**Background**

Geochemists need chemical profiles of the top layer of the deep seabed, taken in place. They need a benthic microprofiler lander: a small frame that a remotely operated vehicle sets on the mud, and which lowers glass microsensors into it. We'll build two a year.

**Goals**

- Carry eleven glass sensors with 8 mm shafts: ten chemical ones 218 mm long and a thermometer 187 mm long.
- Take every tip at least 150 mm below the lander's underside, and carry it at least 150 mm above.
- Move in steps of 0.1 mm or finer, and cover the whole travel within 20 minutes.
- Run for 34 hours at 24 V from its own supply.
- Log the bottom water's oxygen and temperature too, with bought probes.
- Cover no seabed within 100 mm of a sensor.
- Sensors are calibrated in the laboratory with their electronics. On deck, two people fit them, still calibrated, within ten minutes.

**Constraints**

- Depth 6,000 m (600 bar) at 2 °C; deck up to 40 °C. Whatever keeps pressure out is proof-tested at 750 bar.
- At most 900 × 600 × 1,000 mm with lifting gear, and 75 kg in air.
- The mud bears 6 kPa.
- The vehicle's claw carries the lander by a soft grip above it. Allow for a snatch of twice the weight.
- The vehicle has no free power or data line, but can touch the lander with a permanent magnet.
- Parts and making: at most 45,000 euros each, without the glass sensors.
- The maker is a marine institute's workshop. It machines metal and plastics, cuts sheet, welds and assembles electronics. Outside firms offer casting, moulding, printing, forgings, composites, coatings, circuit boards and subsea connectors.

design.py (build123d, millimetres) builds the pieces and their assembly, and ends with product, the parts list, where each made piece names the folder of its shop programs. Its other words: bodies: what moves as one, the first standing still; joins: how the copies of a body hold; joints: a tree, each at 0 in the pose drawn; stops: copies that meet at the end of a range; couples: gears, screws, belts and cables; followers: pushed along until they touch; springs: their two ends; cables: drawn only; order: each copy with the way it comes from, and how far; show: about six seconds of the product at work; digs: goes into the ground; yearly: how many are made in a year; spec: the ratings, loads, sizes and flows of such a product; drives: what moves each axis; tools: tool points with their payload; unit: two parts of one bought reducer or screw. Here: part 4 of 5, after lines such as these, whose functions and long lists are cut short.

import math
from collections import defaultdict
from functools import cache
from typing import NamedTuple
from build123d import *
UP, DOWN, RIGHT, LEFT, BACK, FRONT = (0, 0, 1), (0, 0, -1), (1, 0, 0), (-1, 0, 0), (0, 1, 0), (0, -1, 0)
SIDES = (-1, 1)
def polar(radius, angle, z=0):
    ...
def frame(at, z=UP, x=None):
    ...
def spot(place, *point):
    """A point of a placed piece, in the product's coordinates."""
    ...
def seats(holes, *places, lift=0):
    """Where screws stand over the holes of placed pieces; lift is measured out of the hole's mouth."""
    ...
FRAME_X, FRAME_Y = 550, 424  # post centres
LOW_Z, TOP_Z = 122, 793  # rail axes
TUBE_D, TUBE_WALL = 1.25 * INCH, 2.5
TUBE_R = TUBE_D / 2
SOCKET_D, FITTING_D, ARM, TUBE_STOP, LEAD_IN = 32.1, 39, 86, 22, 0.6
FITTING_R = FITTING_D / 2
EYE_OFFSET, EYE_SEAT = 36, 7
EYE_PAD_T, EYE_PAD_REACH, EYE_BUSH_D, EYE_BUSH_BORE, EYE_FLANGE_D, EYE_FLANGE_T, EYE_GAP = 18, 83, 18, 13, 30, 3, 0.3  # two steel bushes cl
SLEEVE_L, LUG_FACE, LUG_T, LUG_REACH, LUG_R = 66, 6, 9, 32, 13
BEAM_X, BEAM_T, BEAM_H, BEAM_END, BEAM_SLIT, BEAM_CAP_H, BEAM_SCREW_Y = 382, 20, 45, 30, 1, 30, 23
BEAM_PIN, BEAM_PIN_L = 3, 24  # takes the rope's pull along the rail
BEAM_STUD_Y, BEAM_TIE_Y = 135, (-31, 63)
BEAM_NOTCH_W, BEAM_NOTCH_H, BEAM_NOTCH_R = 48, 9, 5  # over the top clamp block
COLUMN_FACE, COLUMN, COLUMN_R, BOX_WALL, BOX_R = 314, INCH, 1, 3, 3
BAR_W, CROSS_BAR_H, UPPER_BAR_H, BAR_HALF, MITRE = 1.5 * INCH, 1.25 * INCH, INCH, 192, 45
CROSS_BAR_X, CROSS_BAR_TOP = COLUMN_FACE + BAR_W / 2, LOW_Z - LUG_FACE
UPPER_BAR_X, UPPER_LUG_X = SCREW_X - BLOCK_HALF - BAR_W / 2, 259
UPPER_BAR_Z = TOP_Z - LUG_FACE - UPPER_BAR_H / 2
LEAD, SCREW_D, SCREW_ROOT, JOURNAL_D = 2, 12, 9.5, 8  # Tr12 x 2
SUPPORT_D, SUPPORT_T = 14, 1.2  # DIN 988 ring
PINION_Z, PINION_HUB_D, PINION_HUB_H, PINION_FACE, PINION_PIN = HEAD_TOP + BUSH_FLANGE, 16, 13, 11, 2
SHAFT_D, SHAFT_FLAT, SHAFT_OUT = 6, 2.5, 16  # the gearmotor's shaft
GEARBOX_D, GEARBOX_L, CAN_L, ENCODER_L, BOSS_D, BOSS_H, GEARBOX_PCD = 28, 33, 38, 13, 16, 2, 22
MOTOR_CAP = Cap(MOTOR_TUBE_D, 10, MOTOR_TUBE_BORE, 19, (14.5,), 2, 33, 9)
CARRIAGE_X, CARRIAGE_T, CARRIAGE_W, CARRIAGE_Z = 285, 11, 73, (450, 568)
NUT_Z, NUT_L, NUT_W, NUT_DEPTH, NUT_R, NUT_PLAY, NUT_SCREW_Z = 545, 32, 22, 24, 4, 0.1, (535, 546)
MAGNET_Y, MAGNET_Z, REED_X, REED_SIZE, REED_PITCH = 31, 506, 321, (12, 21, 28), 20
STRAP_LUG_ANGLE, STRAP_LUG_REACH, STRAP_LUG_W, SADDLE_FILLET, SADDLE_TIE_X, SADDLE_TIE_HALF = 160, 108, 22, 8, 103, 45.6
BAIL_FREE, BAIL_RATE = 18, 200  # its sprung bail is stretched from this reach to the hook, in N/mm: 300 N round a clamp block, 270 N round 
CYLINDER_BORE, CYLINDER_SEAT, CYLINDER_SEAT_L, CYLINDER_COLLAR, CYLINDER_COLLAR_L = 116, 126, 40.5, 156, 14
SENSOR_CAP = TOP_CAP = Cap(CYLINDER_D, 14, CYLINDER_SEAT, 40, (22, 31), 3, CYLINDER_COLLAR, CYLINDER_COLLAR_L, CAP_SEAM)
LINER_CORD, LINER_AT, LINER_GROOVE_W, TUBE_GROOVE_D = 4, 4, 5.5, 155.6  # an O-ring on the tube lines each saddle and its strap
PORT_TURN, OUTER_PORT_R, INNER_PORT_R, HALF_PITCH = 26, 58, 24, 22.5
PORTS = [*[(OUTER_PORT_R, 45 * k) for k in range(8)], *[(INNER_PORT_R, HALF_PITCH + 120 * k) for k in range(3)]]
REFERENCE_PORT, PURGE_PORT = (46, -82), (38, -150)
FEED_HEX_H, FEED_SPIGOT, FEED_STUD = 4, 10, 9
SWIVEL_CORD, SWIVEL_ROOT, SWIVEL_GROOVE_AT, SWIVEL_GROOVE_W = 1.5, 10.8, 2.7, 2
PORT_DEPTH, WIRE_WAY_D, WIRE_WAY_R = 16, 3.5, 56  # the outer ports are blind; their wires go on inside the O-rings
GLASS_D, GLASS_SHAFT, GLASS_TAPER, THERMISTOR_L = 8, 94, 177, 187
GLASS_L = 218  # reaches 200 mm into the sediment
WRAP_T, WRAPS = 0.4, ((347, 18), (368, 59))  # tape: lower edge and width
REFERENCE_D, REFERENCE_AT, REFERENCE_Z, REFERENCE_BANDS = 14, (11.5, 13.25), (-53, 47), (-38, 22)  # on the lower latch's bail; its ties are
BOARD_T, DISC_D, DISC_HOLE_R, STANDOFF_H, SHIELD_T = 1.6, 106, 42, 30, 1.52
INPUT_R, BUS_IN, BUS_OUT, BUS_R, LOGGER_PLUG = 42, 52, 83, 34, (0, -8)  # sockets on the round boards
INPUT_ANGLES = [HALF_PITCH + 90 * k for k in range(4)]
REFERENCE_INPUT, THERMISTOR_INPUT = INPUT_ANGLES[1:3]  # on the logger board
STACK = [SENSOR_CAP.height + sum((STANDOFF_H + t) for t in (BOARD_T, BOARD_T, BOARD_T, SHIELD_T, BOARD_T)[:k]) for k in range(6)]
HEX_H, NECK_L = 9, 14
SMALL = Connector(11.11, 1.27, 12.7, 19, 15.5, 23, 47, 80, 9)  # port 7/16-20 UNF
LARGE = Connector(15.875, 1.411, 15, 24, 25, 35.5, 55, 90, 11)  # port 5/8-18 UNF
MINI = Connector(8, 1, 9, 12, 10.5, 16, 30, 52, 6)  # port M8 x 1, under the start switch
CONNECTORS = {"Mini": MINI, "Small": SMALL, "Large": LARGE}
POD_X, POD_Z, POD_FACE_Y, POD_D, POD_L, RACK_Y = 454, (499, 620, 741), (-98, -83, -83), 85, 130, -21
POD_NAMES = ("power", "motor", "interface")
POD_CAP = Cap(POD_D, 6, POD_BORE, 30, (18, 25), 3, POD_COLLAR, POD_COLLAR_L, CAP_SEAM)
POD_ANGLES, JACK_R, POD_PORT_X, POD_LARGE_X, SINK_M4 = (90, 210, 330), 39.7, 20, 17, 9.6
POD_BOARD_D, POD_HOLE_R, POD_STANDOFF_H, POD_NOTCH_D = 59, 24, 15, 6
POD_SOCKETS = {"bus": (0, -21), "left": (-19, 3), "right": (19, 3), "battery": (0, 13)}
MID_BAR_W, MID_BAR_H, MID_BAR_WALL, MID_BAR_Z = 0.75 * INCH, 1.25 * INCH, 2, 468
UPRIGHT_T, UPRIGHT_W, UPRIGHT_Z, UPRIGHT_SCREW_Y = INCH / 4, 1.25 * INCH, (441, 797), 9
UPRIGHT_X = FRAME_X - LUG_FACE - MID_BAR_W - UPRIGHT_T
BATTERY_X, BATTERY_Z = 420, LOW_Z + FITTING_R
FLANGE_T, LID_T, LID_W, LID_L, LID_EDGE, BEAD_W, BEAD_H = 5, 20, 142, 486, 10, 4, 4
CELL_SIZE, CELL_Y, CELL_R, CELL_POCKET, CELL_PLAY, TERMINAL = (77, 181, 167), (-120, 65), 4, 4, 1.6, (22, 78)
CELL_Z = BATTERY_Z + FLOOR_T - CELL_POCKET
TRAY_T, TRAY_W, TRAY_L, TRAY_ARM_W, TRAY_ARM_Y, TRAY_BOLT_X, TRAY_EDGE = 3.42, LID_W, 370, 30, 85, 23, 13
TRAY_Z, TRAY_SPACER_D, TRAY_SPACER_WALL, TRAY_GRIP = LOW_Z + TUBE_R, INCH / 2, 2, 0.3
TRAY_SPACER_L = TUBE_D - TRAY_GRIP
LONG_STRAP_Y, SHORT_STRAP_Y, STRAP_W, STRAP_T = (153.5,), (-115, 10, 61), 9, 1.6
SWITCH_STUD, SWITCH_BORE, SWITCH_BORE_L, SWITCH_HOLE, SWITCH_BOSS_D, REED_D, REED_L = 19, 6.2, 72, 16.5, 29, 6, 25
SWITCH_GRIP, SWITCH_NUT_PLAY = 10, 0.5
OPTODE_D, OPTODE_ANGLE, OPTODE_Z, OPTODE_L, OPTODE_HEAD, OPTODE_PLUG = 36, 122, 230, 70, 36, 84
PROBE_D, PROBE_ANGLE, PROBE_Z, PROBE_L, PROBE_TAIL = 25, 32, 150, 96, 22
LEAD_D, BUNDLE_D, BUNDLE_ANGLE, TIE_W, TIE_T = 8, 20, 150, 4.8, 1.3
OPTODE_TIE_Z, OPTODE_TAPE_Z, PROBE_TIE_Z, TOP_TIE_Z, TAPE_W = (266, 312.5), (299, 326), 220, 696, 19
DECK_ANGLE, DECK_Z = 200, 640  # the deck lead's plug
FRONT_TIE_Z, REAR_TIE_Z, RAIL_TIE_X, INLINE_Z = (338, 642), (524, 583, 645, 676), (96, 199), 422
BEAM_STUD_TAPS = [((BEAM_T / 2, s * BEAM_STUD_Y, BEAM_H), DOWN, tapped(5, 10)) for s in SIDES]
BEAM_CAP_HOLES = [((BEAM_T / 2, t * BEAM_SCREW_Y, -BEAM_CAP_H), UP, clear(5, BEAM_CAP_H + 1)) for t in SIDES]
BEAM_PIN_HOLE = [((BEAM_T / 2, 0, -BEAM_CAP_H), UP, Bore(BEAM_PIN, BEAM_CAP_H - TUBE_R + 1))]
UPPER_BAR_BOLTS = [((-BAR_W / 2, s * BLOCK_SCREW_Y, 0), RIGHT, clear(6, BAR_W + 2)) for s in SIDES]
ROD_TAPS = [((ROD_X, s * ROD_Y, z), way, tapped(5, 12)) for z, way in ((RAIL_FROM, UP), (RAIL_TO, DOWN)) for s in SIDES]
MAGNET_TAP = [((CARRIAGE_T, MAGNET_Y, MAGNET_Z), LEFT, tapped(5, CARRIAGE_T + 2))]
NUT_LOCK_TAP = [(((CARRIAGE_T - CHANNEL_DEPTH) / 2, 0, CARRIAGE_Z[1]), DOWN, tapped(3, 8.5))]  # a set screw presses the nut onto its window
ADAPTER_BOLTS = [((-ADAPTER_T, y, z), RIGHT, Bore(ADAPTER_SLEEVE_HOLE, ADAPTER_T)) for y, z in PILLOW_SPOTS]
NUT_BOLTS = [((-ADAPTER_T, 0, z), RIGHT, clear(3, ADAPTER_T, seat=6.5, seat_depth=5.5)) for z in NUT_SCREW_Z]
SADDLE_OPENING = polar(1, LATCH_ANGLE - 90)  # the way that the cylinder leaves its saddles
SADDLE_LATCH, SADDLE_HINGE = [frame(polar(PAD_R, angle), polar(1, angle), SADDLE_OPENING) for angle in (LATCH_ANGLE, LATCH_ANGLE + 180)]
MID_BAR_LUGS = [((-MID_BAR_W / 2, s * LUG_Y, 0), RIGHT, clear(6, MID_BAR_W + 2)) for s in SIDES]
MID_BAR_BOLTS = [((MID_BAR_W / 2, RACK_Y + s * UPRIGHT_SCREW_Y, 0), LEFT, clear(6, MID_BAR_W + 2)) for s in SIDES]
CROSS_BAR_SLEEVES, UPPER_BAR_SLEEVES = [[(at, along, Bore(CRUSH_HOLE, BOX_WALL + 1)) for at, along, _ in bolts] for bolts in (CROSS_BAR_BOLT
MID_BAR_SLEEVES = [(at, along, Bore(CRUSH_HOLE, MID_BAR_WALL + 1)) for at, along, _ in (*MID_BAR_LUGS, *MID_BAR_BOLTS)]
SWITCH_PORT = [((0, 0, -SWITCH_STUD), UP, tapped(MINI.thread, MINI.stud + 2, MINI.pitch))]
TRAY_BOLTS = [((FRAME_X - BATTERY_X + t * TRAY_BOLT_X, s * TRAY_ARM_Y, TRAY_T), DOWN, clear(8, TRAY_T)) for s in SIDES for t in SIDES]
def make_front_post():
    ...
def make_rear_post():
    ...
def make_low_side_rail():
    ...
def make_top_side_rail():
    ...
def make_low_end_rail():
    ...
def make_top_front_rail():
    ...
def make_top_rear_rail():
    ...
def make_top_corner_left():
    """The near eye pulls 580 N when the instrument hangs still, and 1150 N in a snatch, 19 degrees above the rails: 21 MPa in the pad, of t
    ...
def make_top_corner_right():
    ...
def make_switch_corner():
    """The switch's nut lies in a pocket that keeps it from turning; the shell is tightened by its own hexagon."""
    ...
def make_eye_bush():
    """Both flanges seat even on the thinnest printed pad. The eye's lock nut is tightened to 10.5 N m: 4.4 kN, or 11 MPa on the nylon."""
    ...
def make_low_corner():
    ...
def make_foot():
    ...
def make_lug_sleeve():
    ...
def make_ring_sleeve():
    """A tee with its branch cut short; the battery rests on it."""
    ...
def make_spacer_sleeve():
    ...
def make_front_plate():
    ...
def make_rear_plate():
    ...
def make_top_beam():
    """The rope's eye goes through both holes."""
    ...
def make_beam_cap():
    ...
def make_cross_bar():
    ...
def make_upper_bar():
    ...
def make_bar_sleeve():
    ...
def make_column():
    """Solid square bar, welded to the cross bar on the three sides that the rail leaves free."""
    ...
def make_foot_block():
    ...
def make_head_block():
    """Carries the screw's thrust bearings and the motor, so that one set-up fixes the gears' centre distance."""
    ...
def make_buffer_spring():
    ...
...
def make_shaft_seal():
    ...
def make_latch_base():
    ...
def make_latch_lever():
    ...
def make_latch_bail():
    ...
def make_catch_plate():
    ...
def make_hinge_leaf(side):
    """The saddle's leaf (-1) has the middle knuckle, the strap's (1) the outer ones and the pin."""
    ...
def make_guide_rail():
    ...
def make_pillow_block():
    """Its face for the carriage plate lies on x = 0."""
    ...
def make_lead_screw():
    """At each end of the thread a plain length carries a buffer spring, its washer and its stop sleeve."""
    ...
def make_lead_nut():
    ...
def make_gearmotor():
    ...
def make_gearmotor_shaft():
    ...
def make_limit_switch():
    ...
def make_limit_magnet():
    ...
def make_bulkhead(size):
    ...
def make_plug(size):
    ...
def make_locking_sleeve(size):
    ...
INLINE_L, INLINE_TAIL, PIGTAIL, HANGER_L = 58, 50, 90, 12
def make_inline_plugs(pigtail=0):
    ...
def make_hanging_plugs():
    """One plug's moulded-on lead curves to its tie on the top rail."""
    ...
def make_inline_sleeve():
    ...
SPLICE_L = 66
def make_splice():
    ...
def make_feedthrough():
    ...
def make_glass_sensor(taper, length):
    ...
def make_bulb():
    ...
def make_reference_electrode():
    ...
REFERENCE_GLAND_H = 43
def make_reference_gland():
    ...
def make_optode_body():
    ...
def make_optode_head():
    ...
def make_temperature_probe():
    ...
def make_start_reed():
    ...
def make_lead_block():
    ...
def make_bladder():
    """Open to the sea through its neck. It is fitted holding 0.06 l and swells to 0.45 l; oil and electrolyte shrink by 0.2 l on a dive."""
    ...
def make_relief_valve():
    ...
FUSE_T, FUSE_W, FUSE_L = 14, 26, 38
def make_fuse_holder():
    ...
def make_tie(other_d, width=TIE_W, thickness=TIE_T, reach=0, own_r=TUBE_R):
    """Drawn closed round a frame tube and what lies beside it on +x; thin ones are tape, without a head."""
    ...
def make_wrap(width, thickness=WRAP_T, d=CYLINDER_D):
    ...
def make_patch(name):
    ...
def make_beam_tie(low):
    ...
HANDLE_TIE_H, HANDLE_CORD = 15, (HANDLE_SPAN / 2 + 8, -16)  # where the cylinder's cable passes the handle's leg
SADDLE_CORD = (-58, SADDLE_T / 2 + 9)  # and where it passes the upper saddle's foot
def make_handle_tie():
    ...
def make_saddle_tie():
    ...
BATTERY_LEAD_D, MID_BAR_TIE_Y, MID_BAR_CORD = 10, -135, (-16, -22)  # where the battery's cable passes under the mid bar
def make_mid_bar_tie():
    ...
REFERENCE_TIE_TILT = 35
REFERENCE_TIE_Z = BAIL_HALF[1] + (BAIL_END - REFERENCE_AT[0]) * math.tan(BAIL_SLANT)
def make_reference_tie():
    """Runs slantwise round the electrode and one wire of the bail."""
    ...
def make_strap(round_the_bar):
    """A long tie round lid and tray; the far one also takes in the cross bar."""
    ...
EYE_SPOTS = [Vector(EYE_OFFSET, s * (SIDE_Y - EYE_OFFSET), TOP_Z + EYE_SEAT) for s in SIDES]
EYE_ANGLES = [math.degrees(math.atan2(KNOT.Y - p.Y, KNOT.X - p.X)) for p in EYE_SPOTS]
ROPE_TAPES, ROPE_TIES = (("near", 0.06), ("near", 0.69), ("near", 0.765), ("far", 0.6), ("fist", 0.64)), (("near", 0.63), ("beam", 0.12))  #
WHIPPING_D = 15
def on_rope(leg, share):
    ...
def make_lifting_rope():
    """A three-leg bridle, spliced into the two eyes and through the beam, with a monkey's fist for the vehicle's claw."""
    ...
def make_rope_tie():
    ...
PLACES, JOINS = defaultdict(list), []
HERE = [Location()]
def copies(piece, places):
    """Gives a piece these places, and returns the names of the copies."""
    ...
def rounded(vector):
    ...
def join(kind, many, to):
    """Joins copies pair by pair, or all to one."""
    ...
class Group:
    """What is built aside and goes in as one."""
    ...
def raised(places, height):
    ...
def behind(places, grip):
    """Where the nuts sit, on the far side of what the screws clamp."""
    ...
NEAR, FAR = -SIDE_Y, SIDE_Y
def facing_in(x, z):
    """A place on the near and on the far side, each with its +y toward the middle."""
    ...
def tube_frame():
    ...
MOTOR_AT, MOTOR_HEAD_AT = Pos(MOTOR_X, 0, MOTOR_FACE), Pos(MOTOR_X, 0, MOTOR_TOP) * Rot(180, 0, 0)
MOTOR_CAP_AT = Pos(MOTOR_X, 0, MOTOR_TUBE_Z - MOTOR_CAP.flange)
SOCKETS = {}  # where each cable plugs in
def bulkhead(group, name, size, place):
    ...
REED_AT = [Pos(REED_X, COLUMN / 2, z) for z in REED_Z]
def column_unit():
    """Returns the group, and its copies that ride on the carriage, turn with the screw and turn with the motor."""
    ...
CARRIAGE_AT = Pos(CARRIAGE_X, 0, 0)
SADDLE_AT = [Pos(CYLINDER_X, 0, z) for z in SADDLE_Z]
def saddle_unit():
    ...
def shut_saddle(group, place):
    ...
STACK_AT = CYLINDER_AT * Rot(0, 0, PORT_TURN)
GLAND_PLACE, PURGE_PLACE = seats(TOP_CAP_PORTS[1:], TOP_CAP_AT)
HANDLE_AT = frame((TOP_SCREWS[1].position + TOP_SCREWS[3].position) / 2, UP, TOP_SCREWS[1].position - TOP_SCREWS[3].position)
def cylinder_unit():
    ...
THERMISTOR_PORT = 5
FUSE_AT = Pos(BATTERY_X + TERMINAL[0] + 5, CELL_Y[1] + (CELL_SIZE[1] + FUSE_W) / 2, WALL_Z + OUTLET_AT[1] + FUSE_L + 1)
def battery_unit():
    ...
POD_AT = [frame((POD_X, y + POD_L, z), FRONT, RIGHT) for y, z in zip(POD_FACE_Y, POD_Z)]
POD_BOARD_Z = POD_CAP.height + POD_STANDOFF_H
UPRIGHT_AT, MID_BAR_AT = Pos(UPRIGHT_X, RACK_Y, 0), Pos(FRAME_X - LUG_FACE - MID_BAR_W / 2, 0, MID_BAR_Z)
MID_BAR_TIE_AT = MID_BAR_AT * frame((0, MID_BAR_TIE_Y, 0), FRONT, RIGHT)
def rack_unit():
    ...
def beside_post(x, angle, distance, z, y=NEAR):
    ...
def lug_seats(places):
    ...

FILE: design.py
def whole_product():
    """Returns the last group, and the copies of the three bodies that move."""
    main = Group("profiler")
    main.take(tube_frame())
    column, riding, turning, driving = column_unit()
    main.take(column, (-130, 0, 0), (0, 0, TOP_Z))
    main.bolts(6, 25, lug_seats(facing_in(CROSS_BAR_X, LOW_Z)), LUG_T + BOX_WALL)
    upper_at = Pos(UPPER_BAR_X, 0, UPPER_BAR_Z)
    main.put("Upper bar", [upper_at], LEFT, 100)
    main.put("Bar sleeve", seats(UPPER_BAR_SLEEVES, upper_at, lift=BOX_WALL - BAR_W), travel=40)
    main.screws(6, 50, seats(UPPER_BAR_BOLTS, upper_at), washer="Washer M6")
    main.bolts(6, 25, lug_seats(facing_in(UPPER_LUG_X, TOP_Z)), LUG_T + BOX_WALL)

    tray_at = Pos(BATTERY_X, 0, TRAY_Z)
    main.put("Tray", [tray_at], travel=20)
    main.put("Tray spacer", seats(TRAY_BOLTS, tray_at, lift=-TRAY_T - TRAY_SPACER_L), DOWN, 40)
    main.put("Tray clamp", [Pos(FRAME_X, s * TRAY_ARM_Y, LOW_Z - TUBE_R - TRAY_T) for s in SIDES], DOWN, 20)
    main.screws(8, 50, seats(TRAY_BOLTS, tray_at))
    main.nuts(8, behind(seats(TRAY_BOLTS, tray_at), 2 * TRAY_T + TUBE_D))
    main.take(battery_unit(), (0, 0, 10), (0, -LID_L - 20, 0))
    for piece, ys in (("Long strap", LONG_STRAP_Y), ("Short strap", SHORT_STRAP_Y)):
        straps = main.tie(piece, [Pos(0, y, 0) for y in ys])
        join("tie", straps, ["Lid-1"])
        join("tie", straps, ["Tray-1"])

    main.put("Mid bar", [MID_BAR_AT], LEFT, 40)
    main.put("Mid bar sleeve", seats(MID_BAR_SLEEVES, MID_BAR_AT, lift=MID_BAR_WALL - MID_BAR_W), travel=20)
    main.bolts(6, 40, behind(seats(MID_BAR_LUGS, MID_BAR_AT), MID_BAR_W + LUG_T), MID_BAR_W + LUG_T)
    main.take(rack_unit(), (0, 0, TOP_Z - UPRIGHT_Z[0] + 40))
    main.screws(6, 25, seats(MID_BAR_BOLTS, MID_BAR_AT))
    spacer_at = frame((UPRIGHT_X + UPRIGHT_T, RACK_Y, TOP_Z - LUG_REACH), RIGHT)
    main.step(copies("Rack spacer", [spacer_at]), **{"from": DOWN, "travel": 30})
    main.screws(6, 40, raised([spacer_at], MID_BAR_W + LUG_T), washer="Washer M6")

    fixed = len(main.copies)
    plate = Group("carriage plate")
    plate.put("Carriage plate", [CARRIAGE_AT])
    plate.put("Limit magnet", seats(MAGNET_TAP, CARRIAGE_AT), travel=12)
    main.take(plate, (-60, 0, 0))
    adapter, saddles = saddle_unit()
    main.take(adapter, (-CARRIAGE_X - 40, 0, 0))
    main.screws(6, 40, seats(ADAPTER_BOLTS, CARRIAGE_AT), washer="Washer M6")
    main.screws(3, 20, seats(NUT_BOLTS, CARRIAGE_AT, lift=-NUT_BOLTS[0][2].seat_depth))
    main.put("Set screw M3x4", seats(NUT_LOCK_TAP, CARRIAGE_AT, lift=NUT_Z + NUT_L / 2 + 4 - CARRIAGE_Z[1]), travel=12)
    riding += main.copies[fixed:]

    beam_at = Pos(BEAM_X, 0, TOP_Z)
    beam = main.put("Top beam", [beam_at], travel=30)
    for k, y in enumerate((NEAR, FAR)):
        cap_at = beam_at * Pos(0, y, 0)
        cap = main.put("Beam cap", [cap_at], DOWN, 30)
        join("clamp", beam + cap, [f"Top side rail-{k + 1}"])
        main.screws(5, 45, seats(BEAM_CAP_HOLES, cap_at))
        join("press", main.put("Spring pin 3x24", seats(BEAM_PIN_HOLE, cap_at, lift=-BEAM_PIN_L / 2), travel=30), cap)
    main.put("Beam stud", seats(BEAM_STUD_TAPS, beam_at), travel=12)
    for piece, y in zip(("Short beam tie", "Long beam tie"), BEAM_TIE_Y):
        join("tie", main.tie(piece, [beam_at * frame((0, y, 0), FRONT, RIGHT)]), beam)
    eyes_at = [Pos(p) * Rot(0, 0, a) for p, a in zip(EYE_SPOTS, EYE_ANGLES)]
    pads = raised(eyes_at, -EYE_FLANGE_T)
    main.put("Eye bush", [*pads, *behind(pads, EYE_PAD_T)], travel=ARM + 40)
    eyes = main.put("Eye bolt", eyes_at, travel=EYE_SHANK + 5)
    main.put("Lock nut M12", behind(eyes_at, EYE_PAD_T + 2 * EYE_FLANGE_T), travel=ARM + 40)
    main.put("Outlet nut", behind([SWITCH_AT], SWITCH_GRIP), travel=40)
    switch = Group("start switch")
    join("glue", switch.put("Switch shell", [SWITCH_AT]), switch.put("Start reed", raised([SWITCH_AT], SWITCH_BORE_L - SWITCH_STUD), DOWN, SWITCH_BORE_L + 5))
    bulkhead(switch, "start", "Mini", *seats(SWITCH_PORT, SWITCH_AT))
    main.take(switch, (0, 0, SWITCH_STUD + HEX_H + NECK_L + 20))  # sealed and tested on the bench; its bulkhead passes hole and nut, and the lead is plugged on afterwards
    for name, (size, place) in SOCKETS.items():
        main.plug(size, place)
    fit_outside_sensors(main)
    rope = main.tie("Lifting rope", HERE)
    join("linked", eyes, rope)
    join("glue", main.tie("Rope tape", raised([on_rope(*at) for at in ROPE_TAPES], -TAPE_W / 2), "wound"), rope)
    join("tie", main.tie("Rope tie", [on_rope(*at) for at in ROPE_TIES]), rope)

    fixed = len(main.copies)
    cylinder, tube = cylinder_unit()
    main.take(cylinder, SADDLE_OPENING * 45, (0, 0, 55), (-300, 0, 0))  # finished and calibrated on the bench, it goes in between the front posts
    bails = [shut_saddle(main, place) for place in SADDLE_AT]
    join("clamp", saddles, tube)  # drawn shut by the toggle latches, not by screws
    electrode = main.put("Reference electrode", [REFERENCE_PLACE], BACK, 20)
    ties = main.tie("Electrode tie", [REFERENCE_PLACE * Pos(0, 0, s * REFERENCE_TIE_Z) * Rot(0, REFERENCE_TIE_TILT, 0) for s in SIDES])
    join("tie", ties + main.tie("Electrode band", [REFERENCE_PLACE * Pos(0, 0, z) for z in REFERENCE_BANDS]), electrode)
    join("tie", ties, bails[:1])
    main.plug(*SOCKETS["cylinder"])
    join("tie", main.tie("Handle tie", raised([HANDLE_AT], HANDLE_TIE_H)), ["Handle-1"])
    join("tie", main.tie("Saddle tie", [SADDLE_AT[1] * frame((SADDLE_TIE_X, 0, 0), RIGHT, BACK)]), saddles[1:])
    return main, riding + main.copies[fixed:], turning, driving


REFERENCE_PLACE = SADDLE_AT[0] * SADDLE_LATCH * frame((REFERENCE_AT[0], 0, REFERENCE_AT[1]), Plane(SADDLE_LATCH).to_local_coords(SADDLE_LATCH.position + UP), RIGHT)
SWITCH_AT = Pos(FRAME_X - EYE_OFFSET, NEAR + EYE_OFFSET, TOP_Z + EYE_SEAT)
OPTODE_AT = beside_post(FRAME_X, OPTODE_ANGLE, TUBE_R + OPTODE_D / 2, OPTODE_Z)
PROBE_AT = beside_post(0, PROBE_ANGLE, TUBE_R + PROBE_D / 2, PROBE_Z)
INLINE_REACH = TUBE_R + SMALL.sleeve / 2
TIED_AT = [beside_post(0, PROBE_ANGLE, INLINE_REACH, INLINE_Z), beside_post(FRAME_X, DECK_ANGLE, INLINE_REACH, DECK_Z, FAR)]
HANGING_AT = frame((118, -214, 733), (45, -14, 37))
HANGER_AT = frame((RAIL_TIE_X[1] - TIE_W - 4, NEAR, TOP_Z), RIGHT, (0, -6, -5))
SPLICE_AT = frame((369, -205, 737), (64, 5, 14))
SPLICE_NECK = spot(SPLICE_AT, 0, 0, SPLICE_L - 13)
SPLICE_DROP = SPLICE_NECK - Vector(SPLICE_NECK.X, NEAR, TOP_Z)


def fit_outside_sensors(group):
    optode = group.unit({"Optode": [OPTODE_AT], "Optode head": [OPTODE_AT]}, Plane(OPTODE_AT).x_dir * 10)
    probe = group.put("Temperature probe", [PROBE_AT], RIGHT, 20)
    for piece, heights, parts, kind in (("Optode tie", OPTODE_TIE_Z, optode, "tie"), ("Optode tape", OPTODE_TAPE_Z, optode[1:], "glue")):
        ties = group.tie(piece, [beside_post(FRAME_X, OPTODE_ANGLE, 0, z) for z in heights])
        join(kind, ties, ["Rear post-1"])
        join(kind, ties, parts)
    tie = group.tie("Probe tie", [beside_post(0, PROBE_ANGLE, 0, PROBE_TIE_Z)])
    join("tie", ["Front post-1", *probe], tie)
    for place, post in zip(TIED_AT, ("Front post-1", "Rear post-2")):
        plugs, _ = group.unit({"Pigtail plugs": [place], "Inline sleeve": [place]}, Plane(place).y_dir * -50)
        join("tie", [post, plugs], group.tie("Pigtail tie", [place * Pos(-INLINE_REACH, 0, FRONT_TIE_Z[0] - INLINE_Z)]))
    plugs, _ = group.unit({"Hanging plugs": [HANGING_AT], "Inline sleeve": [HANGING_AT]}, (0, -50, 0))
    join("tie", ["Top side rail-1", plugs], group.tie("Pigtail tie", [HANGER_AT]))
    splice = group.unit({"Splice": [SPLICE_AT]}, (0, -50, 0))
    join("tie", ["Spacer sleeve-1", *splice], group.tie("Splice tie", [frame(SPLICE_NECK - SPLICE_DROP, RIGHT, SPLICE_DROP)]))
    join("tie", group.tie("Mid bar tie", [MID_BAR_TIE_AT]), ["Mid bar-1"])
    join("tie", group.tie("Lead tie", [beside_post(0, PROBE_ANGLE, 0, FRONT_TIE_Z[1])]), ["Front post-1"])
    join("tie", group.tie("Bundle tie", [beside_post(FRAME_X, BUNDLE_ANGLE, 0, z) for z in REAR_TIE_Z]), ["Rear post-1"])
    join("tie", group.tie("Bundle tie", [beside_post(0, PROBE_ANGLE, 0, TOP_TIE_Z)]), ["Front post-1"])
    join("tie", group.tie("Bundle tie", [frame((x, NEAR, TOP_Z), RIGHT, DOWN) for x in RAIL_TIE_X]), ["Top side rail-1"])


PROFILER, RIDING, TURNING, DRIVING = whole_product()


# ---- Cables ----
def end(place, z, sign=1, x=0, y=0):
    """Where a cable leaves a placed piece, and the way that it heads."""
    return spot(place, x, y, z), Plane(place).z_dir * sign


def tail(name):
    size, place = SOCKETS[name]
    return end(place, CONNECTORS[size].tail)


def pins(name, x=0, y=0):
    size, place = SOCKETS[name]
    return end(place, -CONNECTORS[size].stud, -1, x, y)


def branch(angle):
    return end(SPLICE_AT, 0, -1, *tuple(polar(7, angle))[:2])


def terminal(cell, side):
    return Vector(BATTERY_X + TERMINAL[0], CELL_Y[cell] + side * TERMINAL[1] + 5, CELL_Z + CELL_SIZE[2] + 4), Vector(BACK)


def cable(d, first, way, last, finish="black rubber", riding=0):
    """Runs from one end through the points of its way to the other; the first `riding` points move with the carriage."""
    points = [first[0], *map(Vector, way), last[0]]
    chords = [b - a for a, b in zip(points, points[1:])]
    heads = [first[1], *[(a * b.length / a.length + b * a.length / b.length).normalized() for a, b in zip(chords, chords[1:])], -last[1]]
    return {"d": d, "finish": finish, "through": [["carriage" if k < riding else "frame", rounded(p), rounded(h)] for k, (p, h) in enumerate(zip(points, heads))]}


def into_socket(start, socket_end):
    """A half turn over a board's rim, from the point start below it down into a socket."""
    at, up = socket_end
    foot = at + up * 6
    out = start - foot - up * (start - foot).dot(up)
    return [foot + out * (1 + math.cos(a := k * math.pi / 4)) / 2 + up * out.length / 2 * math.sin(a) for k in range(5)]


def service_loop(place, mouth, radius, start, turns, bottom):
    """Spare lead, coiled about a housing's axis from the mouth of a cap's port, so that the cap can be held aside while the plug is pushed in."""
    count, (x, y, top) = round(8 * abs(turns)), Plane(place).to_local_coords(mouth)
    first = math.hypot(x, y)
    radii = [first + (radius - first) * math.sin(min(k, 4) * math.pi / 8) ** 2 for k in range(count + 1)]
    return [mouth, *[spot(place, *polar(radii[k], start + 360 * turns * k / count, top + (bottom - top) * math.sqrt(k / count))) for k in range(1, count + 1)]]


def on_disc(level, radius, angle):
    return end(STACK_AT * Pos(polar(radius, angle)), STACK[level])


RIM_R = (DISC_D + CYLINDER_BORE) / 4  # the leads pass between the boards' rims and the tube


def inside_cylinder(d, first, way, last, finish):
    """The way is given as radius, angle and height over the sensor cap's face; it ends in a socket on one of the boards."""
    points = [spot(STACK_AT, *polar(*p)) for p in way]
    points += into_socket(points[-1], last)
    return cable(d, first, points, last, finish, len(points) + 2)


def sensor_lead(k):
    """The outer sensors go to the first two boards in turn, the inner ones to the third, and the thermistor to the logger."""
    (r, a), face = PORTS[k], SENSOR_CAP.height
    angle = min(INPUT_ANGLES, key=lambda angle: abs(angle - a))
    if r == OUTER_PORT_R:
        level = 5 if k == THERMISTOR_PORT else 1 + k % 2
        way = [(WIRE_WAY_R, a, PORT_DEPTH + 2), (WIRE_WAY_R, a, face), (RIM_R, a, STACK[level] - 8)]
    else:
        level = 3
        way = [(r, a, face - 4), (r, a, face), (r + 10, (a + angle) / 2, face + 10), (RIM_R - 8, angle, face + 14), *[(RIM_R, angle, z) for z in (face + 25, face + 28, STACK[level] - 8)]]
    return inside_cylinder(1.2, end(STACK_AT * Pos(polar(r, a)), FEED_STUD), way, on_disc(level, INPUT_R, angle), "white plastic")


def board_link(lower, upper):
    low, out, back = STACK[lower], BUS_OUT, BUS_IN
    way = [(BUS_R + 4, out, low + 10), (BUS_R + 14, out - 2, low + 15), (RIM_R - 1, out - 14, low + 18), (RIM_R, back + 3, low + 26)]
    way += [(RIM_R, back, STACK[upper] - 16)] * (upper - lower - 1)
    return inside_cylinder(1.8, on_disc(lower, BUS_R, out), way, on_disc(upper, BUS_R, back), "grey plastic")


def from_top_cap(d, place, stud, loop, last, finish):
    """The logger lies 80 mm under the tube's mouth, and these leads have 250 mm to spare."""
    points = [spot(place, 0, 0, 4 - TOP_CAP.height), *service_loop(STACK_AT, spot(place, 0, 0, -TOP_CAP.height), *loop, STACK[-1] + 20)]
    return cable(d, end(place, -stud, -1), points, last, finish, len(points) + 2)


def on_board(place, socket_name):
    return end(place * Pos(*POD_SOCKETS[socket_name]), POD_BOARD_Z + BOARD_T)


def from_lid(port_name, place, socket_name, start, finish):
    """It is long enough to reach the board with lid and tube lying beside it."""
    loop = service_loop(place, spot(SOCKETS[port_name][1], 0, 0, -POD_CAP.height), POD_PORT_X, start, -1.125, POD_BOARD_Z + 18)
    return cable(3, pins(port_name), loop, on_board(place, socket_name), finish)


def housing_leads(name, place):
    rim, leads = (POD_BOARD_D - POD_NOTCH_D / 2) / 2, []
    for s, side in zip(SIDES, ("left", "right")):
        way = [spot(place, s * x, 0, z) for x, z in ((POD_PORT_X + 1, POD_CAP.height), (rim - 1, POD_BOARD_Z - 4))]
        way += into_socket(spot(place, s * rim, 0, POD_BOARD_Z), on_board(place, side))
        leads.append(cable(1.6, pins(f"{name} {side}"), way, on_board(place, side), "grey plastic"))
    return [*leads, from_lid(f"{name} bus", place, "bus", 0, "grey plastic")]


def reed_lead(radius=2.3, turns=4):
    """It reaches 20 mm out of the shell's mouth to be soldered on, and coils up in the bore as the bulkhead is screwed in."""
    top, bottom, count = SWITCH_BORE_L - SWITCH_STUD - REED_L, MINI.stud - SWITCH_STUD, 6 * turns
    coil = [spot(SWITCH_AT, *polar(radius, 60 * k, top + (bottom - top) * k / count)) for k in range(count + 1)]
    return cable(0.9, (coil[0], (coil[1] - coil[0]).normalized()), coil[1:-1], (coil[-1], (coil[-2] - coil[-1]).normalized()), "grey plastic")


def spare_coil(centre, across, radii, pitch, turns):
    """Six points to a turn, from the top of the coil to its bottom."""
    across = Vector(across).normalized()
    return [Vector(centre) - across * radii[0] * math.sin(a := k * math.pi / 3) + (0, 0, radii[1] * math.cos(a)) + across.cross(Vector(DOWN)) * pitch * (turns / 2 - k / 6) for k in range(round(6 * turns) + 1)]


COIL = spare_coil((373, -95, 670), (3, -4, 0), (44, 54), 8.5, 3.5)
MOTOR_SOCKET = end(MOTOR_AT, -GEARBOX_L - CAN_L - ENCODER_L - 4, -1, 0, -5)
MOTOR_LOOP = service_loop(MOTOR_CAP_AT, spot(MOTOR_CAP_AT, 0, 0, MOTOR_CAP.height - 1), 11, 0, 2.5, MOTOR_CAP.height + 12)
HANDLE_PASS = [spot(HANDLE_AT, *HANDLE_CORD, HANDLE_TIE_H + z) for z in (14, 0)]
SADDLE_PASS = spot(SADDLE_AT[1], SADDLE_TIE_X, *SADDLE_CORD)
WAYS = {
    "cylinder": [(161, -6, 738), (184, -20, 745), (207, -33, 721), *HANDLE_PASS, (234, -50, 611), SADDLE_PASS, (283, -87, 578), (306, -109, 598), (311, -119, 632),
        (290, -132, 676), (245, -160, 722), (200, -182, 745), (165, -186, 748), (120, -184, 728), (71, -185, 700), (23, -184, 688), (-17, -179, 703), (-25, -166, 736),
        (-7, -162, 758), (44, -158, 764), (96, -211, 767), (145, -214, 770), (193, -212, 767), (255, -212, 760), (320, -208, 742)],
    "feed": [(480, -211, 503), (505, -236, 540), (523, -242, 597), (517, -241, 680), (493, -225, 738), (462, -203, 755)],
    "into coil": [(339, -192, 731), (332, -176, 726), (343, -158, 723), (372, -136, 723)],
    "out of coil": [(388, -142, 613), (425, -168, 613), (491, -170, 602), (509, -183, 572), (491, -203, 544), (453, -224, 559), (442, -216, 598)],
    "interface": [(343, -201, 712), (338, -200, 688), (363, -189, 666), (395, -192, 658), (423, -210, 629), (434, -226, 570), (480, -222, 532), (513, -197, 552),
        (512, -179, 616), (499, -203, 695), (470, -197, 732)],
    "battery": [(439, -224, 516), (431, -240, 561), (413, -230, 612), (381, -208, 658), (384, -189, 696), (415, -188, 719), (474, -212, 718), (510, -208, 703),
        (524, -198, 676), (524, -198, 645), (524, -198, 583), (524, -198, 545), (523, -197, 517), (509, -186, 478), spot(MID_BAR_TIE_AT, *MID_BAR_CORD, 0), (515, -81, 419), (513, -24, 378), (513, 13, 302),
        (536, 54, 255), (600, 101, 239), (604, 148, 239)],
    "motor": [(376, 0, 464), (412, 0, 416), (448, 10, 396), (472, 42, 398), (468, 80, 415), (432, 122, 450), (408, 164, 510), (413, 179, 570), (430, 161, 612)],
    "limit": [(356, 33, 609), (358, 26, 560), (368, 20, 500), (392, 16, 455), (425, 22, 418), (455, 48, 410), (463, 90, 430), (462, 142, 455), (480, 174, 520),
        (480, 179, 580), (475, 157, 614)],
    "start": [(521, -183, 702), (531, -193, 676), (531, -193, 645), (531, -193, 583), (531, -193, 545), (531, -193, 521), (540, -176, 502), (556, -130, 492), (558, -70, 478), (554, -28, 455),
        (539, 0, 428), (512, 10, 397), (514, 12, 350), (516, 45, 328), (514, 95, 370), (484, 148, 430), (443, 159, 475), (434, 139, 497)],
    "deck": [(482, 141, 487), (494, 148, 450), (503, 118, 421), (500, 60, 426), (502, 9, 425), (504, -15, 391), (495, -36, 329), (501, 7, 294), (506, 43, 320),
        (511, 49, 383), (517, 68, 418), (524, 140, 426), (520, 192, 455), (523, 203, 505)],
    "optode": [(529, -191, 443), (523, -205, 469), (529, -203, 505), (532, -202, 524), (532, -202, 583), (532, -202, 645), (532, -202, 676), (529, -186, 702),
        (535, -130, 712), (539, -41, 712), (544, 53, 715), (518, 150, 705), (459, 180, 716), (436, 157, 738)],
    "probe riser": [(20, -199, 520), (18, -201, 590), (18, -201, 642), (21, -198, 696), (21, -183, 729), (1, -154, 744), (-27, -136, 715), (-21, -151, 678),
        (18, -182, 672), (51, -195, 686)],
    "probe return": [(236, -236, 772), (289, -234, 764), (359, -226, 755), (416, -230, 753), (430, -236, 731), (429, -222, 703), (420, -183, 688), (437, -148, 681),
        (492, -121, 680), (538, -62, 693), (548, 50, 696), (536, 160, 718), (495, 161, 736)],
    "reference": [(76, -83, 525), (65, -86, 569), (60, -91, 622), (82, -77, 660), (128, -77, 665), (145, -89, 632), (124, -95, 603), (92, -94, 602),
        (68, -84, 626), (87, -70, 658), (132, -71, 663), (151, -84, 628), (128, -89, 598), (92, -87, 598), (71, -72, 634), (76, -29, 659), (95, 9, 679), (114, 32, 694)],
    "minus": [(452, -160, 321), (456, -40, 322), (456, 100, 322), (458, 160, 320), (452, 196, 298), (441, 192, 258)],
}

# Supply: two 12 V 18 Ah lead blocks in series give 24 V, fused at 5 A in the box. The battery lead (2 x 1.5 mm2) takes it to the power board.
# 24 V bus, 2 A: switched on the power board by the start reed (start lead), and held on by the logger, which thereby also stops the drive.
#   A touch of the magnet on deck wakes it and polarises the sensors; the logger hears every later touch on the bus's START core, and begins or ends the profile.
#   The feed takes it, with RS-485, to the splice; branches run to the cylinder, the motor board and the interface board.
#   RS-485 is terminated on the power board and on the logger, which also biases the idle line to 0.3 V.
# 5 V, 1 A: a step-down module on each of the logger, motor and interface boards; it takes up to 42 V, and the battery on charge stands at 29.4.
# 4.096 V reference on the logger: it gives the sea's potential (2.048 V, at the reference electrode) and the polarising voltages.
# Motor, 24 V, 0.35 A rated, limited to 0.43 A: DRV8871 on the motor board, by the motor lead. Its Hall encoder, 5 V: the same lead, to the ATtiny84.
# Two limit reeds, normally closed: the limit lead; each gates its direction at the driver. No brake: the screw locks itself. No stop button: the battery plug is pulled on deck.
# Ten microsensors (guarded coaxial leads): to three amplifier boards, which the logger feeds and reads (I2C). Thermistor and reference electrode: to the logger.
# Optode (5 V, RS-232) and Pt1000 probe (four wires): their leads go to the interface board. Charging and read-out: the deck lead, to the power board.
CABLES = [
    cable(LEAD_D, tail("cylinder"), WAYS["cylinder"], branch(90), riding=11),
    cable(LEAD_D, tail("power bus"), WAYS["feed"], end(SPLICE_AT, SPLICE_L)),
    cable(LEAD_D, branch(330), [*WAYS["into coil"], *COIL, *WAYS["out of coil"]], tail("motor bus")),
    cable(LEAD_D, branch(210), WAYS["interface"], tail("interface bus")),
    cable(BATTERY_LEAD_D, tail("supply"), WAYS["battery"], tail("battery")),
    cable(LEAD_D, tail("motor"), WAYS["motor"], tail("motor left")),
    cable(6, end(REED_AT[1] * frame((REED_SIZE[0] / 2, REED_SIZE[1] - 6, 0), RIGHT), 0), WAYS["limit"], tail("motor right")),
    cable(3, end(REED_AT[0], REED_SIZE[2] / 2, y=5), [], end(REED_AT[1], -REED_SIZE[2] / 2, -1, y=5)),
    reed_lead(),
    cable(3.5, tail("start"), WAYS["start"], tail("power left")),
    cable(LEAD_D, tail("power right"), WAYS["deck"], end(TIED_AT[1], -PIGTAIL, -1)),
    cable(6, end(OPTODE_AT, OPTODE_L + OPTODE_HEAD + OPTODE_PLUG), WAYS["optode"], tail("interface left")),
    cable(LEAD_D, end(PROBE_AT, PROBE_L + PROBE_TAIL), [], end(TIED_AT[0], -PIGTAIL, -1)),
    cable(LEAD_D, end(TIED_AT[0], INLINE_TAIL), WAYS["probe riser"], end(HANGING_AT, -INLINE_TAIL, -1)),
    cable(LEAD_D, end(HANGER_AT, HANGER_L / 2, x=INLINE_REACH), WAYS["probe return"], tail("interface right")),
    cable(3, end(REFERENCE_PLACE, REFERENCE_Z[1]), WAYS["reference"], end(GLAND_PLACE, REFERENCE_GLAND_H), riding=len(WAYS["reference"]) + 2),
    cable(3.5, terminal(0, -1), WAYS["minus"], pins("battery", y=-3), "black plastic"),
    cable(3.5, terminal(0, 1), [], (terminal(1, -1)[0] - (0, 10, 0), Vector(FRONT)), "red plastic"),
    cable(3.5, terminal(1, 1), [], end(FUSE_AT, FUSE_L / 2), "red plastic"),
    cable(3.5, end(FUSE_AT, -FUSE_L / 2, -1), [], pins("battery", y=3), "red plastic"),
    cable(2, pins("motor"), MOTOR_LOOP, MOTOR_SOCKET, "red plastic"),  # long enough to be plugged in before the tube goes on
    *[lead for name, place in zip(POD_NAMES, POD_AT) for lead in housing_leads(name, place)],
    from_lid("supply", POD_AT[0], "battery", 180, "red plastic"),
    from_top_cap(3, SOCKETS["cylinder"][1], SMALL.stud, (28, 0, 1.625), end(STACK_AT * Pos(*LOGGER_PLUG), STACK[-1]), "grey plastic"),
    from_top_cap(1.2, GLAND_PLACE, FEED_STUD, (REFERENCE_PORT[0], -REFERENCE_PORT[1] - PORT_TURN, 1), on_disc(5, INPUT_R, REFERENCE_INPUT), "white plastic"),
    *[board_link(*levels) for levels in ((1, 2), (2, 3), (3, 5))],
    *[sensor_lead(k) for k in range(len(PORTS))],
]


def placed(piece, shape):
    return [place * shape for place in PLACES[piece]]


if __name__ == "__main__":
    assembly = Compound(children=[
        *placed("Front post", make_front_post()),  # Front post
        *placed("Low corner", make_low_corner()),  # Low corner
        *placed("Foot", make_foot()),  # Foot
        *placed("Top corner left", make_top_corner_left()),  # Top corner left
        *placed("Top corner right", make_top_corner_right()),  # Top corner right
        *placed("Switch corner", make_switch_corner()),  # Switch corner
        *placed("Low end rail", make_low_end_rail()),  # Low end rail
        *placed("Top front rail", make_top_front_rail()),  # Top front rail
        *placed("Rear post", make_rear_post()),  # Rear post
        *placed("Lug sleeve", make_lug_sleeve()),  # Lug sleeve
        *placed("Top rear rail", make_top_rear_rail()),  # Top rear rail

        *placed("Low side rail", make_low_side_rail()),  # Low side rail
        *placed("Top side rail", make_top_side_rail()),  # Top side rail
        *placed("Ring sleeve", make_ring_sleeve()),  # Ring sleeve
        *placed("Spacer sleeve", make_spacer_sleeve()),  # Spacer sleeve
        *placed("Front plate", make_front_plate()),  # Front plate
        *placed("Rear plate", make_rear_plate()),  # Rear plate
        *placed("Cross bar", make_cross_bar()),  # Cross bar
        *placed("Column", make_column()),  # Column
        *placed("Guide rail", make_guide_rail()),  # Guide rail
        *placed("Pillow block", make_pillow_block()),  # Pillow block
        *placed("Limit switch", make_limit_switch()),  # Limit switch
        *placed("Foot block", make_foot_block()),  # Foot block
        *placed("Bush 8", make_bush(JOURNAL_D, 15)),  # Bush 8
        *placed("Bar sleeve", make_bar_sleeve()),  # Bar sleeve
        *placed("Lead screw", make_lead_screw()),  # Lead screw
        *placed("Lead nut", make_lead_nut()),  # Lead nut
        *placed("Buffer washer", make_buffer_washer()),  # Buffer washer
        *placed("Stop sleeve", make_stop_sleeve()),  # Stop sleeve
        *placed("Buffer spring", make_buffer_spring()),  # Buffer spring
        *placed("Head block", make_head_block()),  # Head block
        *placed("Bush 6", make_bush(SHAFT_D, 12)),  # Bush 6
        *placed("Gearmotor", make_gearmotor()),  # Gearmotor
        *placed("Gearmotor shaft", make_gearmotor_shaft()),  # Gearmotor shaft
        *placed("Drive shaft", make_drive_shaft()),  # Drive shaft
        *placed("Motor head", make_motor_head()),  # Motor head
        *placed("Shaft seal", make_shaft_seal()),  # Shaft seal
        *placed("Motor tube", make_motor_tube()),  # Motor tube
        *placed("Motor cap", make_motor_cap()),  # Motor cap
        *placed("Small bulkhead", make_bulkhead(SMALL)),  # Small bulkhead
        *placed("Compensator", make_compensator()),  # Compensator
        *placed("Support ring", make_washer(SUPPORT_D, JOURNAL_D + 0.05, SUPPORT_T)),  # Support ring
        *placed("Disc spring", make_disc_spring()),  # Disc spring
        *placed("Nipple", make_nipple()),  # Nipple
        *placed("Bulb", make_bulb()),  # Bulb
        *placed("Bulb tie", make_washer(9.6, 7.2, 2)),  # Bulb tie
        *placed("Pinion", make_pinion()),  # Pinion
        *placed("Spring pin 2x16", make_spring_pin(PINION_PIN, PINION_HUB_D)),  # Spring pin 2x16
        *placed("Wheel", make_wheel()),  # Wheel
        *placed("Drive pin", make_drive_pin()),  # Drive pin
        *placed("Spring pin 3x24", make_spring_pin(BEAM_PIN, BEAM_PIN_L)),  # Spring pin 3x24
        *placed("Upper bar", make_upper_bar()),  # Upper bar
        *placed("Tray", make_tray()),  # Tray
        *placed("Tray spacer", make_tray_spacer()),  # Tray spacer
        *placed("Tray clamp", make_tray_clamp()),  # Tray clamp
        *placed("Box floor", make_box_floor()),  # Box floor
        *placed("Box end", make_box_end()),  # Box end
        *placed("Box side", make_box_side()),  # Box side
        *placed("Box outlet side", make_box_outlet_side()),  # Box outlet side
        *placed("Box flange", make_box_flange()),  # Box flange
        *placed("Large bulkhead", make_bulkhead(LARGE)),  # Large bulkhead
        *placed("Outlet nut", make_outlet_nut()),  # Outlet nut
        *placed("Lead block", make_lead_block()),  # Lead block
        *placed("Fuse holder", make_fuse_holder()),  # Fuse holder
        *placed("Lid gasket", make_lid_gasket()),  # Lid gasket
        *placed("Lid", make_lid()),  # Lid
        *placed("Chock", make_chock()),  # Chock
        *placed("Bladder", make_bladder()),  # Bladder
        *placed("Relief valve", make_relief_valve()),  # Relief valve
        *placed("Sealant bead", make_sealant_bead()),  # Sealant bead
        *placed("Long strap", make_strap(True)),  # Long strap
        *placed("Short strap", make_strap(False)),  # Short strap
        *placed("Mid bar", make_mid_bar()),  # Mid bar
        *placed("Mid bar sleeve", make_mid_bar_sleeve()),  # Mid bar sleeve
        *placed("Upright", make_upright()),  # Upright
        *placed("Clamp block", make_clamp_block()),  # Clamp block
        *placed("Board cap", make_board_cap()),  # Board cap
        *placed("Standoff M3x15", make_standoff(3, 5.5, POD_STANDOFF_H, 6)),  # Standoff M3x15
        *placed("Power board", make_power_board()),  # Power board
        *placed("Housing tube", make_housing_tube()),  # Housing tube
        *placed("Power cap", make_power_cap()),  # Power cap
        *placed("Catch plate", make_catch_plate()),  # Catch plate
        *placed("Latch base", make_latch_base()),  # Latch base
        *placed("Latch lever", make_latch_lever()),  # Latch lever
        *placed("Latch bail", make_latch_bail()),  # Latch bail
        *placed("Motor board", make_motor_board()),  # Motor board
        *placed("Bus cap", make_bus_cap()),  # Bus cap
        *placed("Interface board", make_interface_board()),  # Interface board
        *placed("Rack spacer", make_rack_spacer()),  # Rack spacer
        *placed("Carriage plate", make_carriage_plate()),  # Carriage plate
        *placed("Limit magnet", make_limit_magnet()),  # Limit magnet
        *placed("Adapter plate", make_adapter_plate()),  # Adapter plate
        *placed("Adapter sleeve", make_adapter_sleeve()),  # Adapter sleeve
        *placed("Saddle", make_saddle()),  # Saddle
        *placed("Saddle strap", make_saddle_strap()),  # Saddle strap
        *placed("Saddle leaf", make_hinge_leaf(-1)),  # Saddle leaf
        *placed("Strap leaf", make_hinge_leaf(1)),  # Strap leaf
        *placed("Saddle tie", make_saddle_tie()),  # Saddle tie
        *placed("Sensor cap", make_sensor_cap()),  # Sensor cap
        *placed("Feedthrough", make_feedthrough()),  # Feedthrough
        *placed("Standoff M4x30", make_standoff(4, 7, STANDOFF_H, 8)),  # Standoff M4x30
        *placed("Amplifier board", make_amplifier_board()),  # Amplifier board
        *placed("Shield", make_shield()),  # Shield
        *placed("Logger board", make_logger_board()),  # Logger board
        *placed("Cylinder tube", make_cylinder_tube()),  # Cylinder tube
        *placed("Top cap", make_top_cap()),  # Top cap
        *placed("Reference gland", make_reference_gland()),  # Reference gland
        *placed("Purge plug", make_purge_plug()),  # Purge plug
        *placed("Handle", make_handle()),  # Handle
        *placed("Handle tie", make_handle_tie()),  # Handle tie
        *placed("Narrow tape", make_wrap(WRAPS[0][1])),  # Narrow tape
        *placed("Wide tape", make_wrap(WRAPS[1][1])),  # Wide tape
        *placed("Black patch", make_patch("Black patch")),  # Black patch
        *placed("Yellow patch", make_patch("Yellow patch")),  # Yellow patch
        *placed("Stop tie", make_wrap(7.6, 1.5)),  # Stop tie
        *placed("Reference electrode", make_reference_electrode()),  # Reference electrode
        *placed("Electrode tie", make_reference_tie()),  # Electrode tie
        *placed("Electrode band", make_wrap(2.5, 0.9, REFERENCE_D)),  # Electrode band
        *placed("Small plug", make_plug(SMALL)),  # Small plug
        *placed("Small sleeve", make_locking_sleeve(SMALL)),  # Small sleeve
        *placed("Top beam", make_top_beam()),  # Top beam
        *placed("Beam cap", make_beam_cap()),  # Beam cap
        *placed("Beam stud", make_beam_stud()),  # Beam stud
        *placed("Short beam tie", make_beam_tie(BEAM_NOTCH_H)),  # Short beam tie
        *placed("Long beam tie", make_beam_tie(BEAM_SLIT / 2)),  # Long beam tie
        *placed("Eye bush", make_eye_bush()),  # Eye bush
        *placed("Eye bolt", make_eye_bolt()),  # Eye bolt
        *placed("Switch shell", make_switch_shell()),  # Switch shell
        *placed("Start reed", make_start_reed()),  # Start reed
        *placed("Mini bulkhead", make_bulkhead(MINI)),  # Mini bulkhead
        *placed("Mini plug", make_plug(MINI)),  # Mini plug
        *placed("Mini sleeve", make_locking_sleeve(MINI)),  # Mini sleeve
        *placed("Large plug", make_plug(LARGE)),  # Large plug
        *placed("Large sleeve", make_locking_sleeve(LARGE)),  # Large sleeve
        *placed("Optode", make_optode_body()),  # Optode
        *placed("Optode head", make_optode_head()),  # Optode head
        *placed("Temperature probe", make_temperature_probe()),  # Temperature probe
        *placed("Optode tie", make_tie(OPTODE_D)),  # Optode tie
        *placed("Optode tape", make_tie(OPTODE_D, TAPE_W, WRAP_T)),  # Optode tape
        *placed("Probe tie", make_tie(PROBE_D)),  # Probe tie
        *placed("Pigtail plugs", make_inline_plugs(PIGTAIL)),  # Pigtail plugs
        *placed("Inline sleeve", make_inline_sleeve()),  # Inline sleeve
        *placed("Pigtail tie", make_tie(LEAD_D, reach=INLINE_REACH)),  # Pigtail tie
        *placed("Hanging plugs", make_hanging_plugs()),  # Hanging plugs
        *placed("Splice", make_splice()),  # Splice
        *placed("Splice tie", make_tie(19, reach=SPLICE_DROP.length, own_r=FITTING_R)),  # Splice tie
        *placed("Mid bar tie", make_mid_bar_tie()),  # Mid bar tie
        *placed("Lead tie", make_tie(LEAD_D + 2)),  # Lead tie
        *placed("Bundle tie", make_tie(BUNDLE_D)),  # Bundle tie
        *placed("Lifting rope", make_lifting_rope()),  # Lifting rope
        *placed("Rope tape", make_wrap(TAPE_W, d=WHIPPING_D)),  # Rope tape
        *placed("Rope tie", make_rope_tie()),  # Rope tie
        *placed("Sensor holder", make_sensor_holder()),  # Sensor holder
        *placed("Microsensor", make_glass_sensor(GLASS_TAPER, GLASS_L)),  # Microsensor
        *placed("Thermistor", make_glass_sensor(GLASS_TAPER, THERMISTOR_L)),  # Thermistor
        *placed("Blind rivet", make_blind_rivet()),  # Blind rivet
        *placed("Button screw M3x6", make_button_screw(3, 6)),  # Button screw M3x6
        *placed("Button screw M3x8", make_button_screw(3, 8)),  # Button screw M3x8
        *placed("Cap screw M3x20", make_cap_screw(3, 20)),  # Cap screw M3x20
        *placed("Cap screw M3x25", make_cap_screw(3, 25)),  # Cap screw M3x25
        *placed("Cap screw M4x25", make_cap_screw(4, 25)),  # Cap screw M4x25
        *placed("Cap screw M4x40", make_cap_screw(4, 40)),  # Cap screw M4x40
        *placed("Cap screw M4x45", make_cap_screw(4, 45)),  # Cap screw M4x45
        *placed("Cap screw M4x8", make_cap_screw(4, 8)),  # Cap screw M4x8
        *placed("Cap screw M5x30", make_cap_screw(5, 30)),  # Cap screw M5x30
        *placed("Cap screw M5x45", make_cap_screw(5, 45)),  # Cap screw M5x45
        *placed("Cap screw M6x25", make_cap_screw(6, 25)),  # Cap screw M6x25
        *placed("Cap screw M6x30", make_cap_screw(6, 30)),  # Cap screw M6x30
        *placed("Cap screw M6x40", make_cap_screw(6, 40)),  # Cap screw M6x40
        *placed("Cap screw M6x45", make_cap_screw(6, 45)),  # Cap screw M6x45
        *placed("Cap screw M6x50", make_cap_screw(6, 50)),  # Cap screw M6x50
        *placed("Cap screw M6x70", make_cap_screw(6, 70)),  # Cap screw M6x70
        *placed("Cap screw M8x50", make_cap_screw(8, 50)),  # Cap screw M8x50
        *placed("Countersunk screw M4x10", make_countersunk_screw(4, 10)),  # Countersunk screw M4x10
        *placed("Countersunk screw M5x12", make_countersunk_screw(5, 12)),  # Countersunk screw M5x12
        *placed("Countersunk screw M6x16", make_countersunk_screw(6, 16)),  # Countersunk screw M6x16
        *placed("Countersunk screw M6x20", make_countersunk_screw(6, 20)),  # Countersunk screw M6x20
        *placed("Dome nut M6", make_dome_nut()),  # Dome nut M6
        *placed("Large washer", make_washer(18, 6.4)),  # Large washer
        *placed("Lock nut M6", make_lock_nut(6)),  # Lock nut M6
        *placed("Lock nut M8", make_lock_nut(8)),  # Lock nut M8
        *placed("Lock nut M12", make_lock_nut(12)),  # Lock nut M12
        *placed("Nylon washer", make_washer(18, 6.4)),  # Nylon washer
        *placed("O-ring 11x1.5", make_o_ring(11, SWIVEL_CORD)),  # O-ring 11x1.5
        *placed("O-ring 121x3", make_o_ring(121, 3)),  # O-ring 121x3
        *placed("O-ring 155x4", make_o_ring(155, LINER_CORD)),  # O-ring 155x4
        *placed("O-ring 28x2", make_o_ring(28, 2)),  # O-ring 28x2
        *placed("O-ring 56x3", make_o_ring(56, 3)),  # O-ring 56x3
        *placed("O-ring 8x2", make_o_ring(8, 2)),  # O-ring 8x2
        *placed("Sealing screw M3x50", make_cap_screw(3, 50)),  # Sealing screw M3x50
        *placed("Set screw M3x4", make_set_screw()),  # Set screw M3x4
        *placed("Washer M6", make_washer(12, 6.4)),  # Washer M6
        *placed("Washer M8", make_washer(16, 8.4)),  # Washer M8
    ])


def made(material, finish, *names):
    return {name: {"folder": name.lower().replace(" ", "_"), "material": material, "finish": finish} for name in names}


def bought(name, material, finish, grams, *threads, **more):
    return {"bought": name, "material": material, "finish": finish, "grams": grams, **({"threads": threads} if threads else {}), **more}


def thread(d, pitch, start, end, male=True):
    return {"male": male, "d": d, "pitch": pitch, "from": [0, 0, start], "to": [0, 0, end]}


def taps(holes):
    return [{"male": False, "d": b.tap, "pitch": b.pitch, "from": rounded(at), "to": rounded(Vector(at) + Vector(along) * b.tap_depth)} for at, along, b in holes]


def connector(name, size, ways, grams, colour):
    sleeve_thread = (size.body, 1.5, HEX_H + 1, HEX_H + NECK_L)
    plug = f"wet-mate plug, {ways}, 600 bar, with locking sleeve"
    return {f"{name} bulkhead": bought(f"wet-mate bulkhead connector, {ways}, 600 bar, with O-ring", TITANIUM, "stainless steel", grams, thread(size.thread, size.pitch, 0, -size.stud), thread(*sleeve_thread)),
            f"{name} plug": bought(plug, "rubber CR", "black rubber", grams * 0.6),
            f"{name} sleeve": bought(plug, POM, colour, grams * 0.5, thread(*sleeve_thread, male=False))}


STEEL, POM = "stainless steel 316", "acetal (POM)"
TITANIUM = "titanium grade 2"
HOUSING_ALLOY = "titanium grade 5"  # Ti-6Al-4V, forged and annealed to ASTM B381 F-5
LAMINATE = "G10 laminate"  # glass-epoxy tube and plate
BLACK, WHITE, RED, YELLOW, BRIGHT = "#17181a plastic", "#eeeeea plastic", "#d9301c plastic", "#e9b914 plastic", "stainless steel"
GUIDE = "double-rod linear guide 10 x 40 x 660, stainless, with four polymer-lined pillow blocks"
LEAD_SCREW = "lead screw Tr12 x 2, stainless, ends machined, with acetal-lined anti-backlash block nut, preloaded 300 N"
GEARMOTOR = "planetary gear motor 28 mm, 24 V, 60 rpm, 0.6 N m, 0.35 A, 100:1, vented to run in oil, with Hall encoder 5 V"
HINGE = "butt hinge 20 x 56 x 1.5, stainless, pin 3"
LATCH = f"toggle latch 60 x 20, stainless, 500 N, sprung wire bail of {BAIL_RATE} N/mm, free reach {BAIL_FREE}"
OPTODE, INLINE = "oxygen optode 36 mm, RS-232, 5 V 0.1 W, 6000 m", "wet-mate in-line connector pair, 4 ways, with locking sleeves"
BUFFERS = ("lower buffer", "upper buffer")
STANDARDS = {"Cap": "ISO4762", "Button": "ISO7380", "Countersunk": "ISO10642", "Set": "ISO4026", "Washer": "ISO7089", "Lock": "ISO7040"}

product = {
    "name": "Deep-sea sediment",
    "yearly": 2,
    "pieces": {
        **made(LAMINATE, YELLOW, "Front post", "Rear post", "Low side rail", "Top side rail", "Low end rail", "Top front rail", "Top rear rail"),
        **made(LAMINATE, "#c5c777 plastic", "Front plate", "Rear plate"),
        **made("PA12", BLACK, "Top corner left", "Top corner right", "Switch corner", "Low corner", "Foot", "Lug sleeve", "Ring sleeve", "Spacer sleeve", "Handle"),
        **made(LAMINATE, BLACK, "Top beam"),
        **made(POM, BLACK, "Beam cap", "Saddle", "Saddle strap", "Clamp block", "Motor cap"),
        **made(POM, WHITE, "Adapter plate", "Wheel"),
        **made(STEEL, BRIGHT, "Cross bar", "Upper bar", "Column", "Foot block", "Head block", "Carriage plate", "Pinion", "Drive shaft", "Motor head", "Buffer washer",
               "Bar sleeve", "Upright", "Mid bar", "Mid bar sleeve", "Rack spacer", "Tray", "Tray clamp", "Tray spacer", "Nipple", "Stop sleeve", "Adapter sleeve", "Buffer spring", "Eye bush"),
        **made(HOUSING_ALLOY, "#9c9891 stainless steel", "Cylinder tube", "Sensor cap", "Top cap", "Housing tube", "Board cap", "Bus cap", "Power cap"),
        **made(TITANIUM, "#9c9891 stainless steel", "Switch shell"),
        **made("PVC", "#1d1d20 plastic", "Motor tube"),
        **made("acrylic", "clear", "Sensor holder"),
        **made("aluminium 5052-H32", "aluminium", "Shield"),
        **made("PP", BLACK, "Box floor", "Box side", "Box outlet side", "Box end", "Box flange", "Chock"),
        **made("PP", "#b4b6a6 plastic", "Lid"),
        **made("FR4", "green", "Amplifier board", "Logger board", "Power board", "Motor board", "Interface board"),
        **{name: {"bought": f"{STANDARDS[name.split()[0]]} {name.split()[-1]}", "material": STEEL, "finish": BRIGHT} for name in PLACES if name.split()[0] in STANDARDS},
        **{name: {"bought": f"ORING {name.split()[1]}", "material": "rubber NBR", "finish": "black rubber"} for name in PLACES if name.startswith("O-ring")},  # 90 Shore in the titanium housings, 70 elsewhere
        "Lid gasket": bought("O-ring 335 x 5, nitrile, 50 Shore", "rubber NBR", "black rubber", 25),
        "Sealant bead": bought("silicone sealant, neutral cure", "silicone", "white rubber", 22),
        "Sealing screw M3x50": bought("socket cap screw M3 x 50 with an O-ring under its head, stainless", STEEL, BRIGHT, 3.1, thread(3, 0.5, -32, -50)),
        "Beam stud": bought("domed stud 9 x 8, M5, stainless", STEEL, BRIGHT, 4.5, thread(5, 0.8, 0, -8)),
        "Dome nut M6": {"bought": "DIN1587 M6", "material": "PA6", "finish": WHITE},
        "Nylon washer": bought("large washer ISO7093 M6, 18 x 1.6, nylon", "PA6", WHITE, 0.4),
        "Large washer": bought("large washer ISO7093 M6, 18 x 1.6, stainless", STEEL, BRIGHT, 2.8),
        "Blind rivet": bought("blind rivet 4 x 10, dome, stainless, grip 5 to 6.5", STEEL, BRIGHT, 1.2, set=True),
        "Eye bolt": bought("eye bolt M12 x 45, 340 kg along its shank and 170 kg across, stainless A4", STEEL, BRIGHT, 180, thread(12, 1.75, 0, -EYE_SHANK)),
        "Lifting rope": bought("polypropylene rope 12 mm, three strands, 2 t", "rope", "#f58410 plastic", 160),
        "Guide rail": bought(GUIDE, STEEL, BRIGHT, 1650, *taps(ROD_TAPS)),
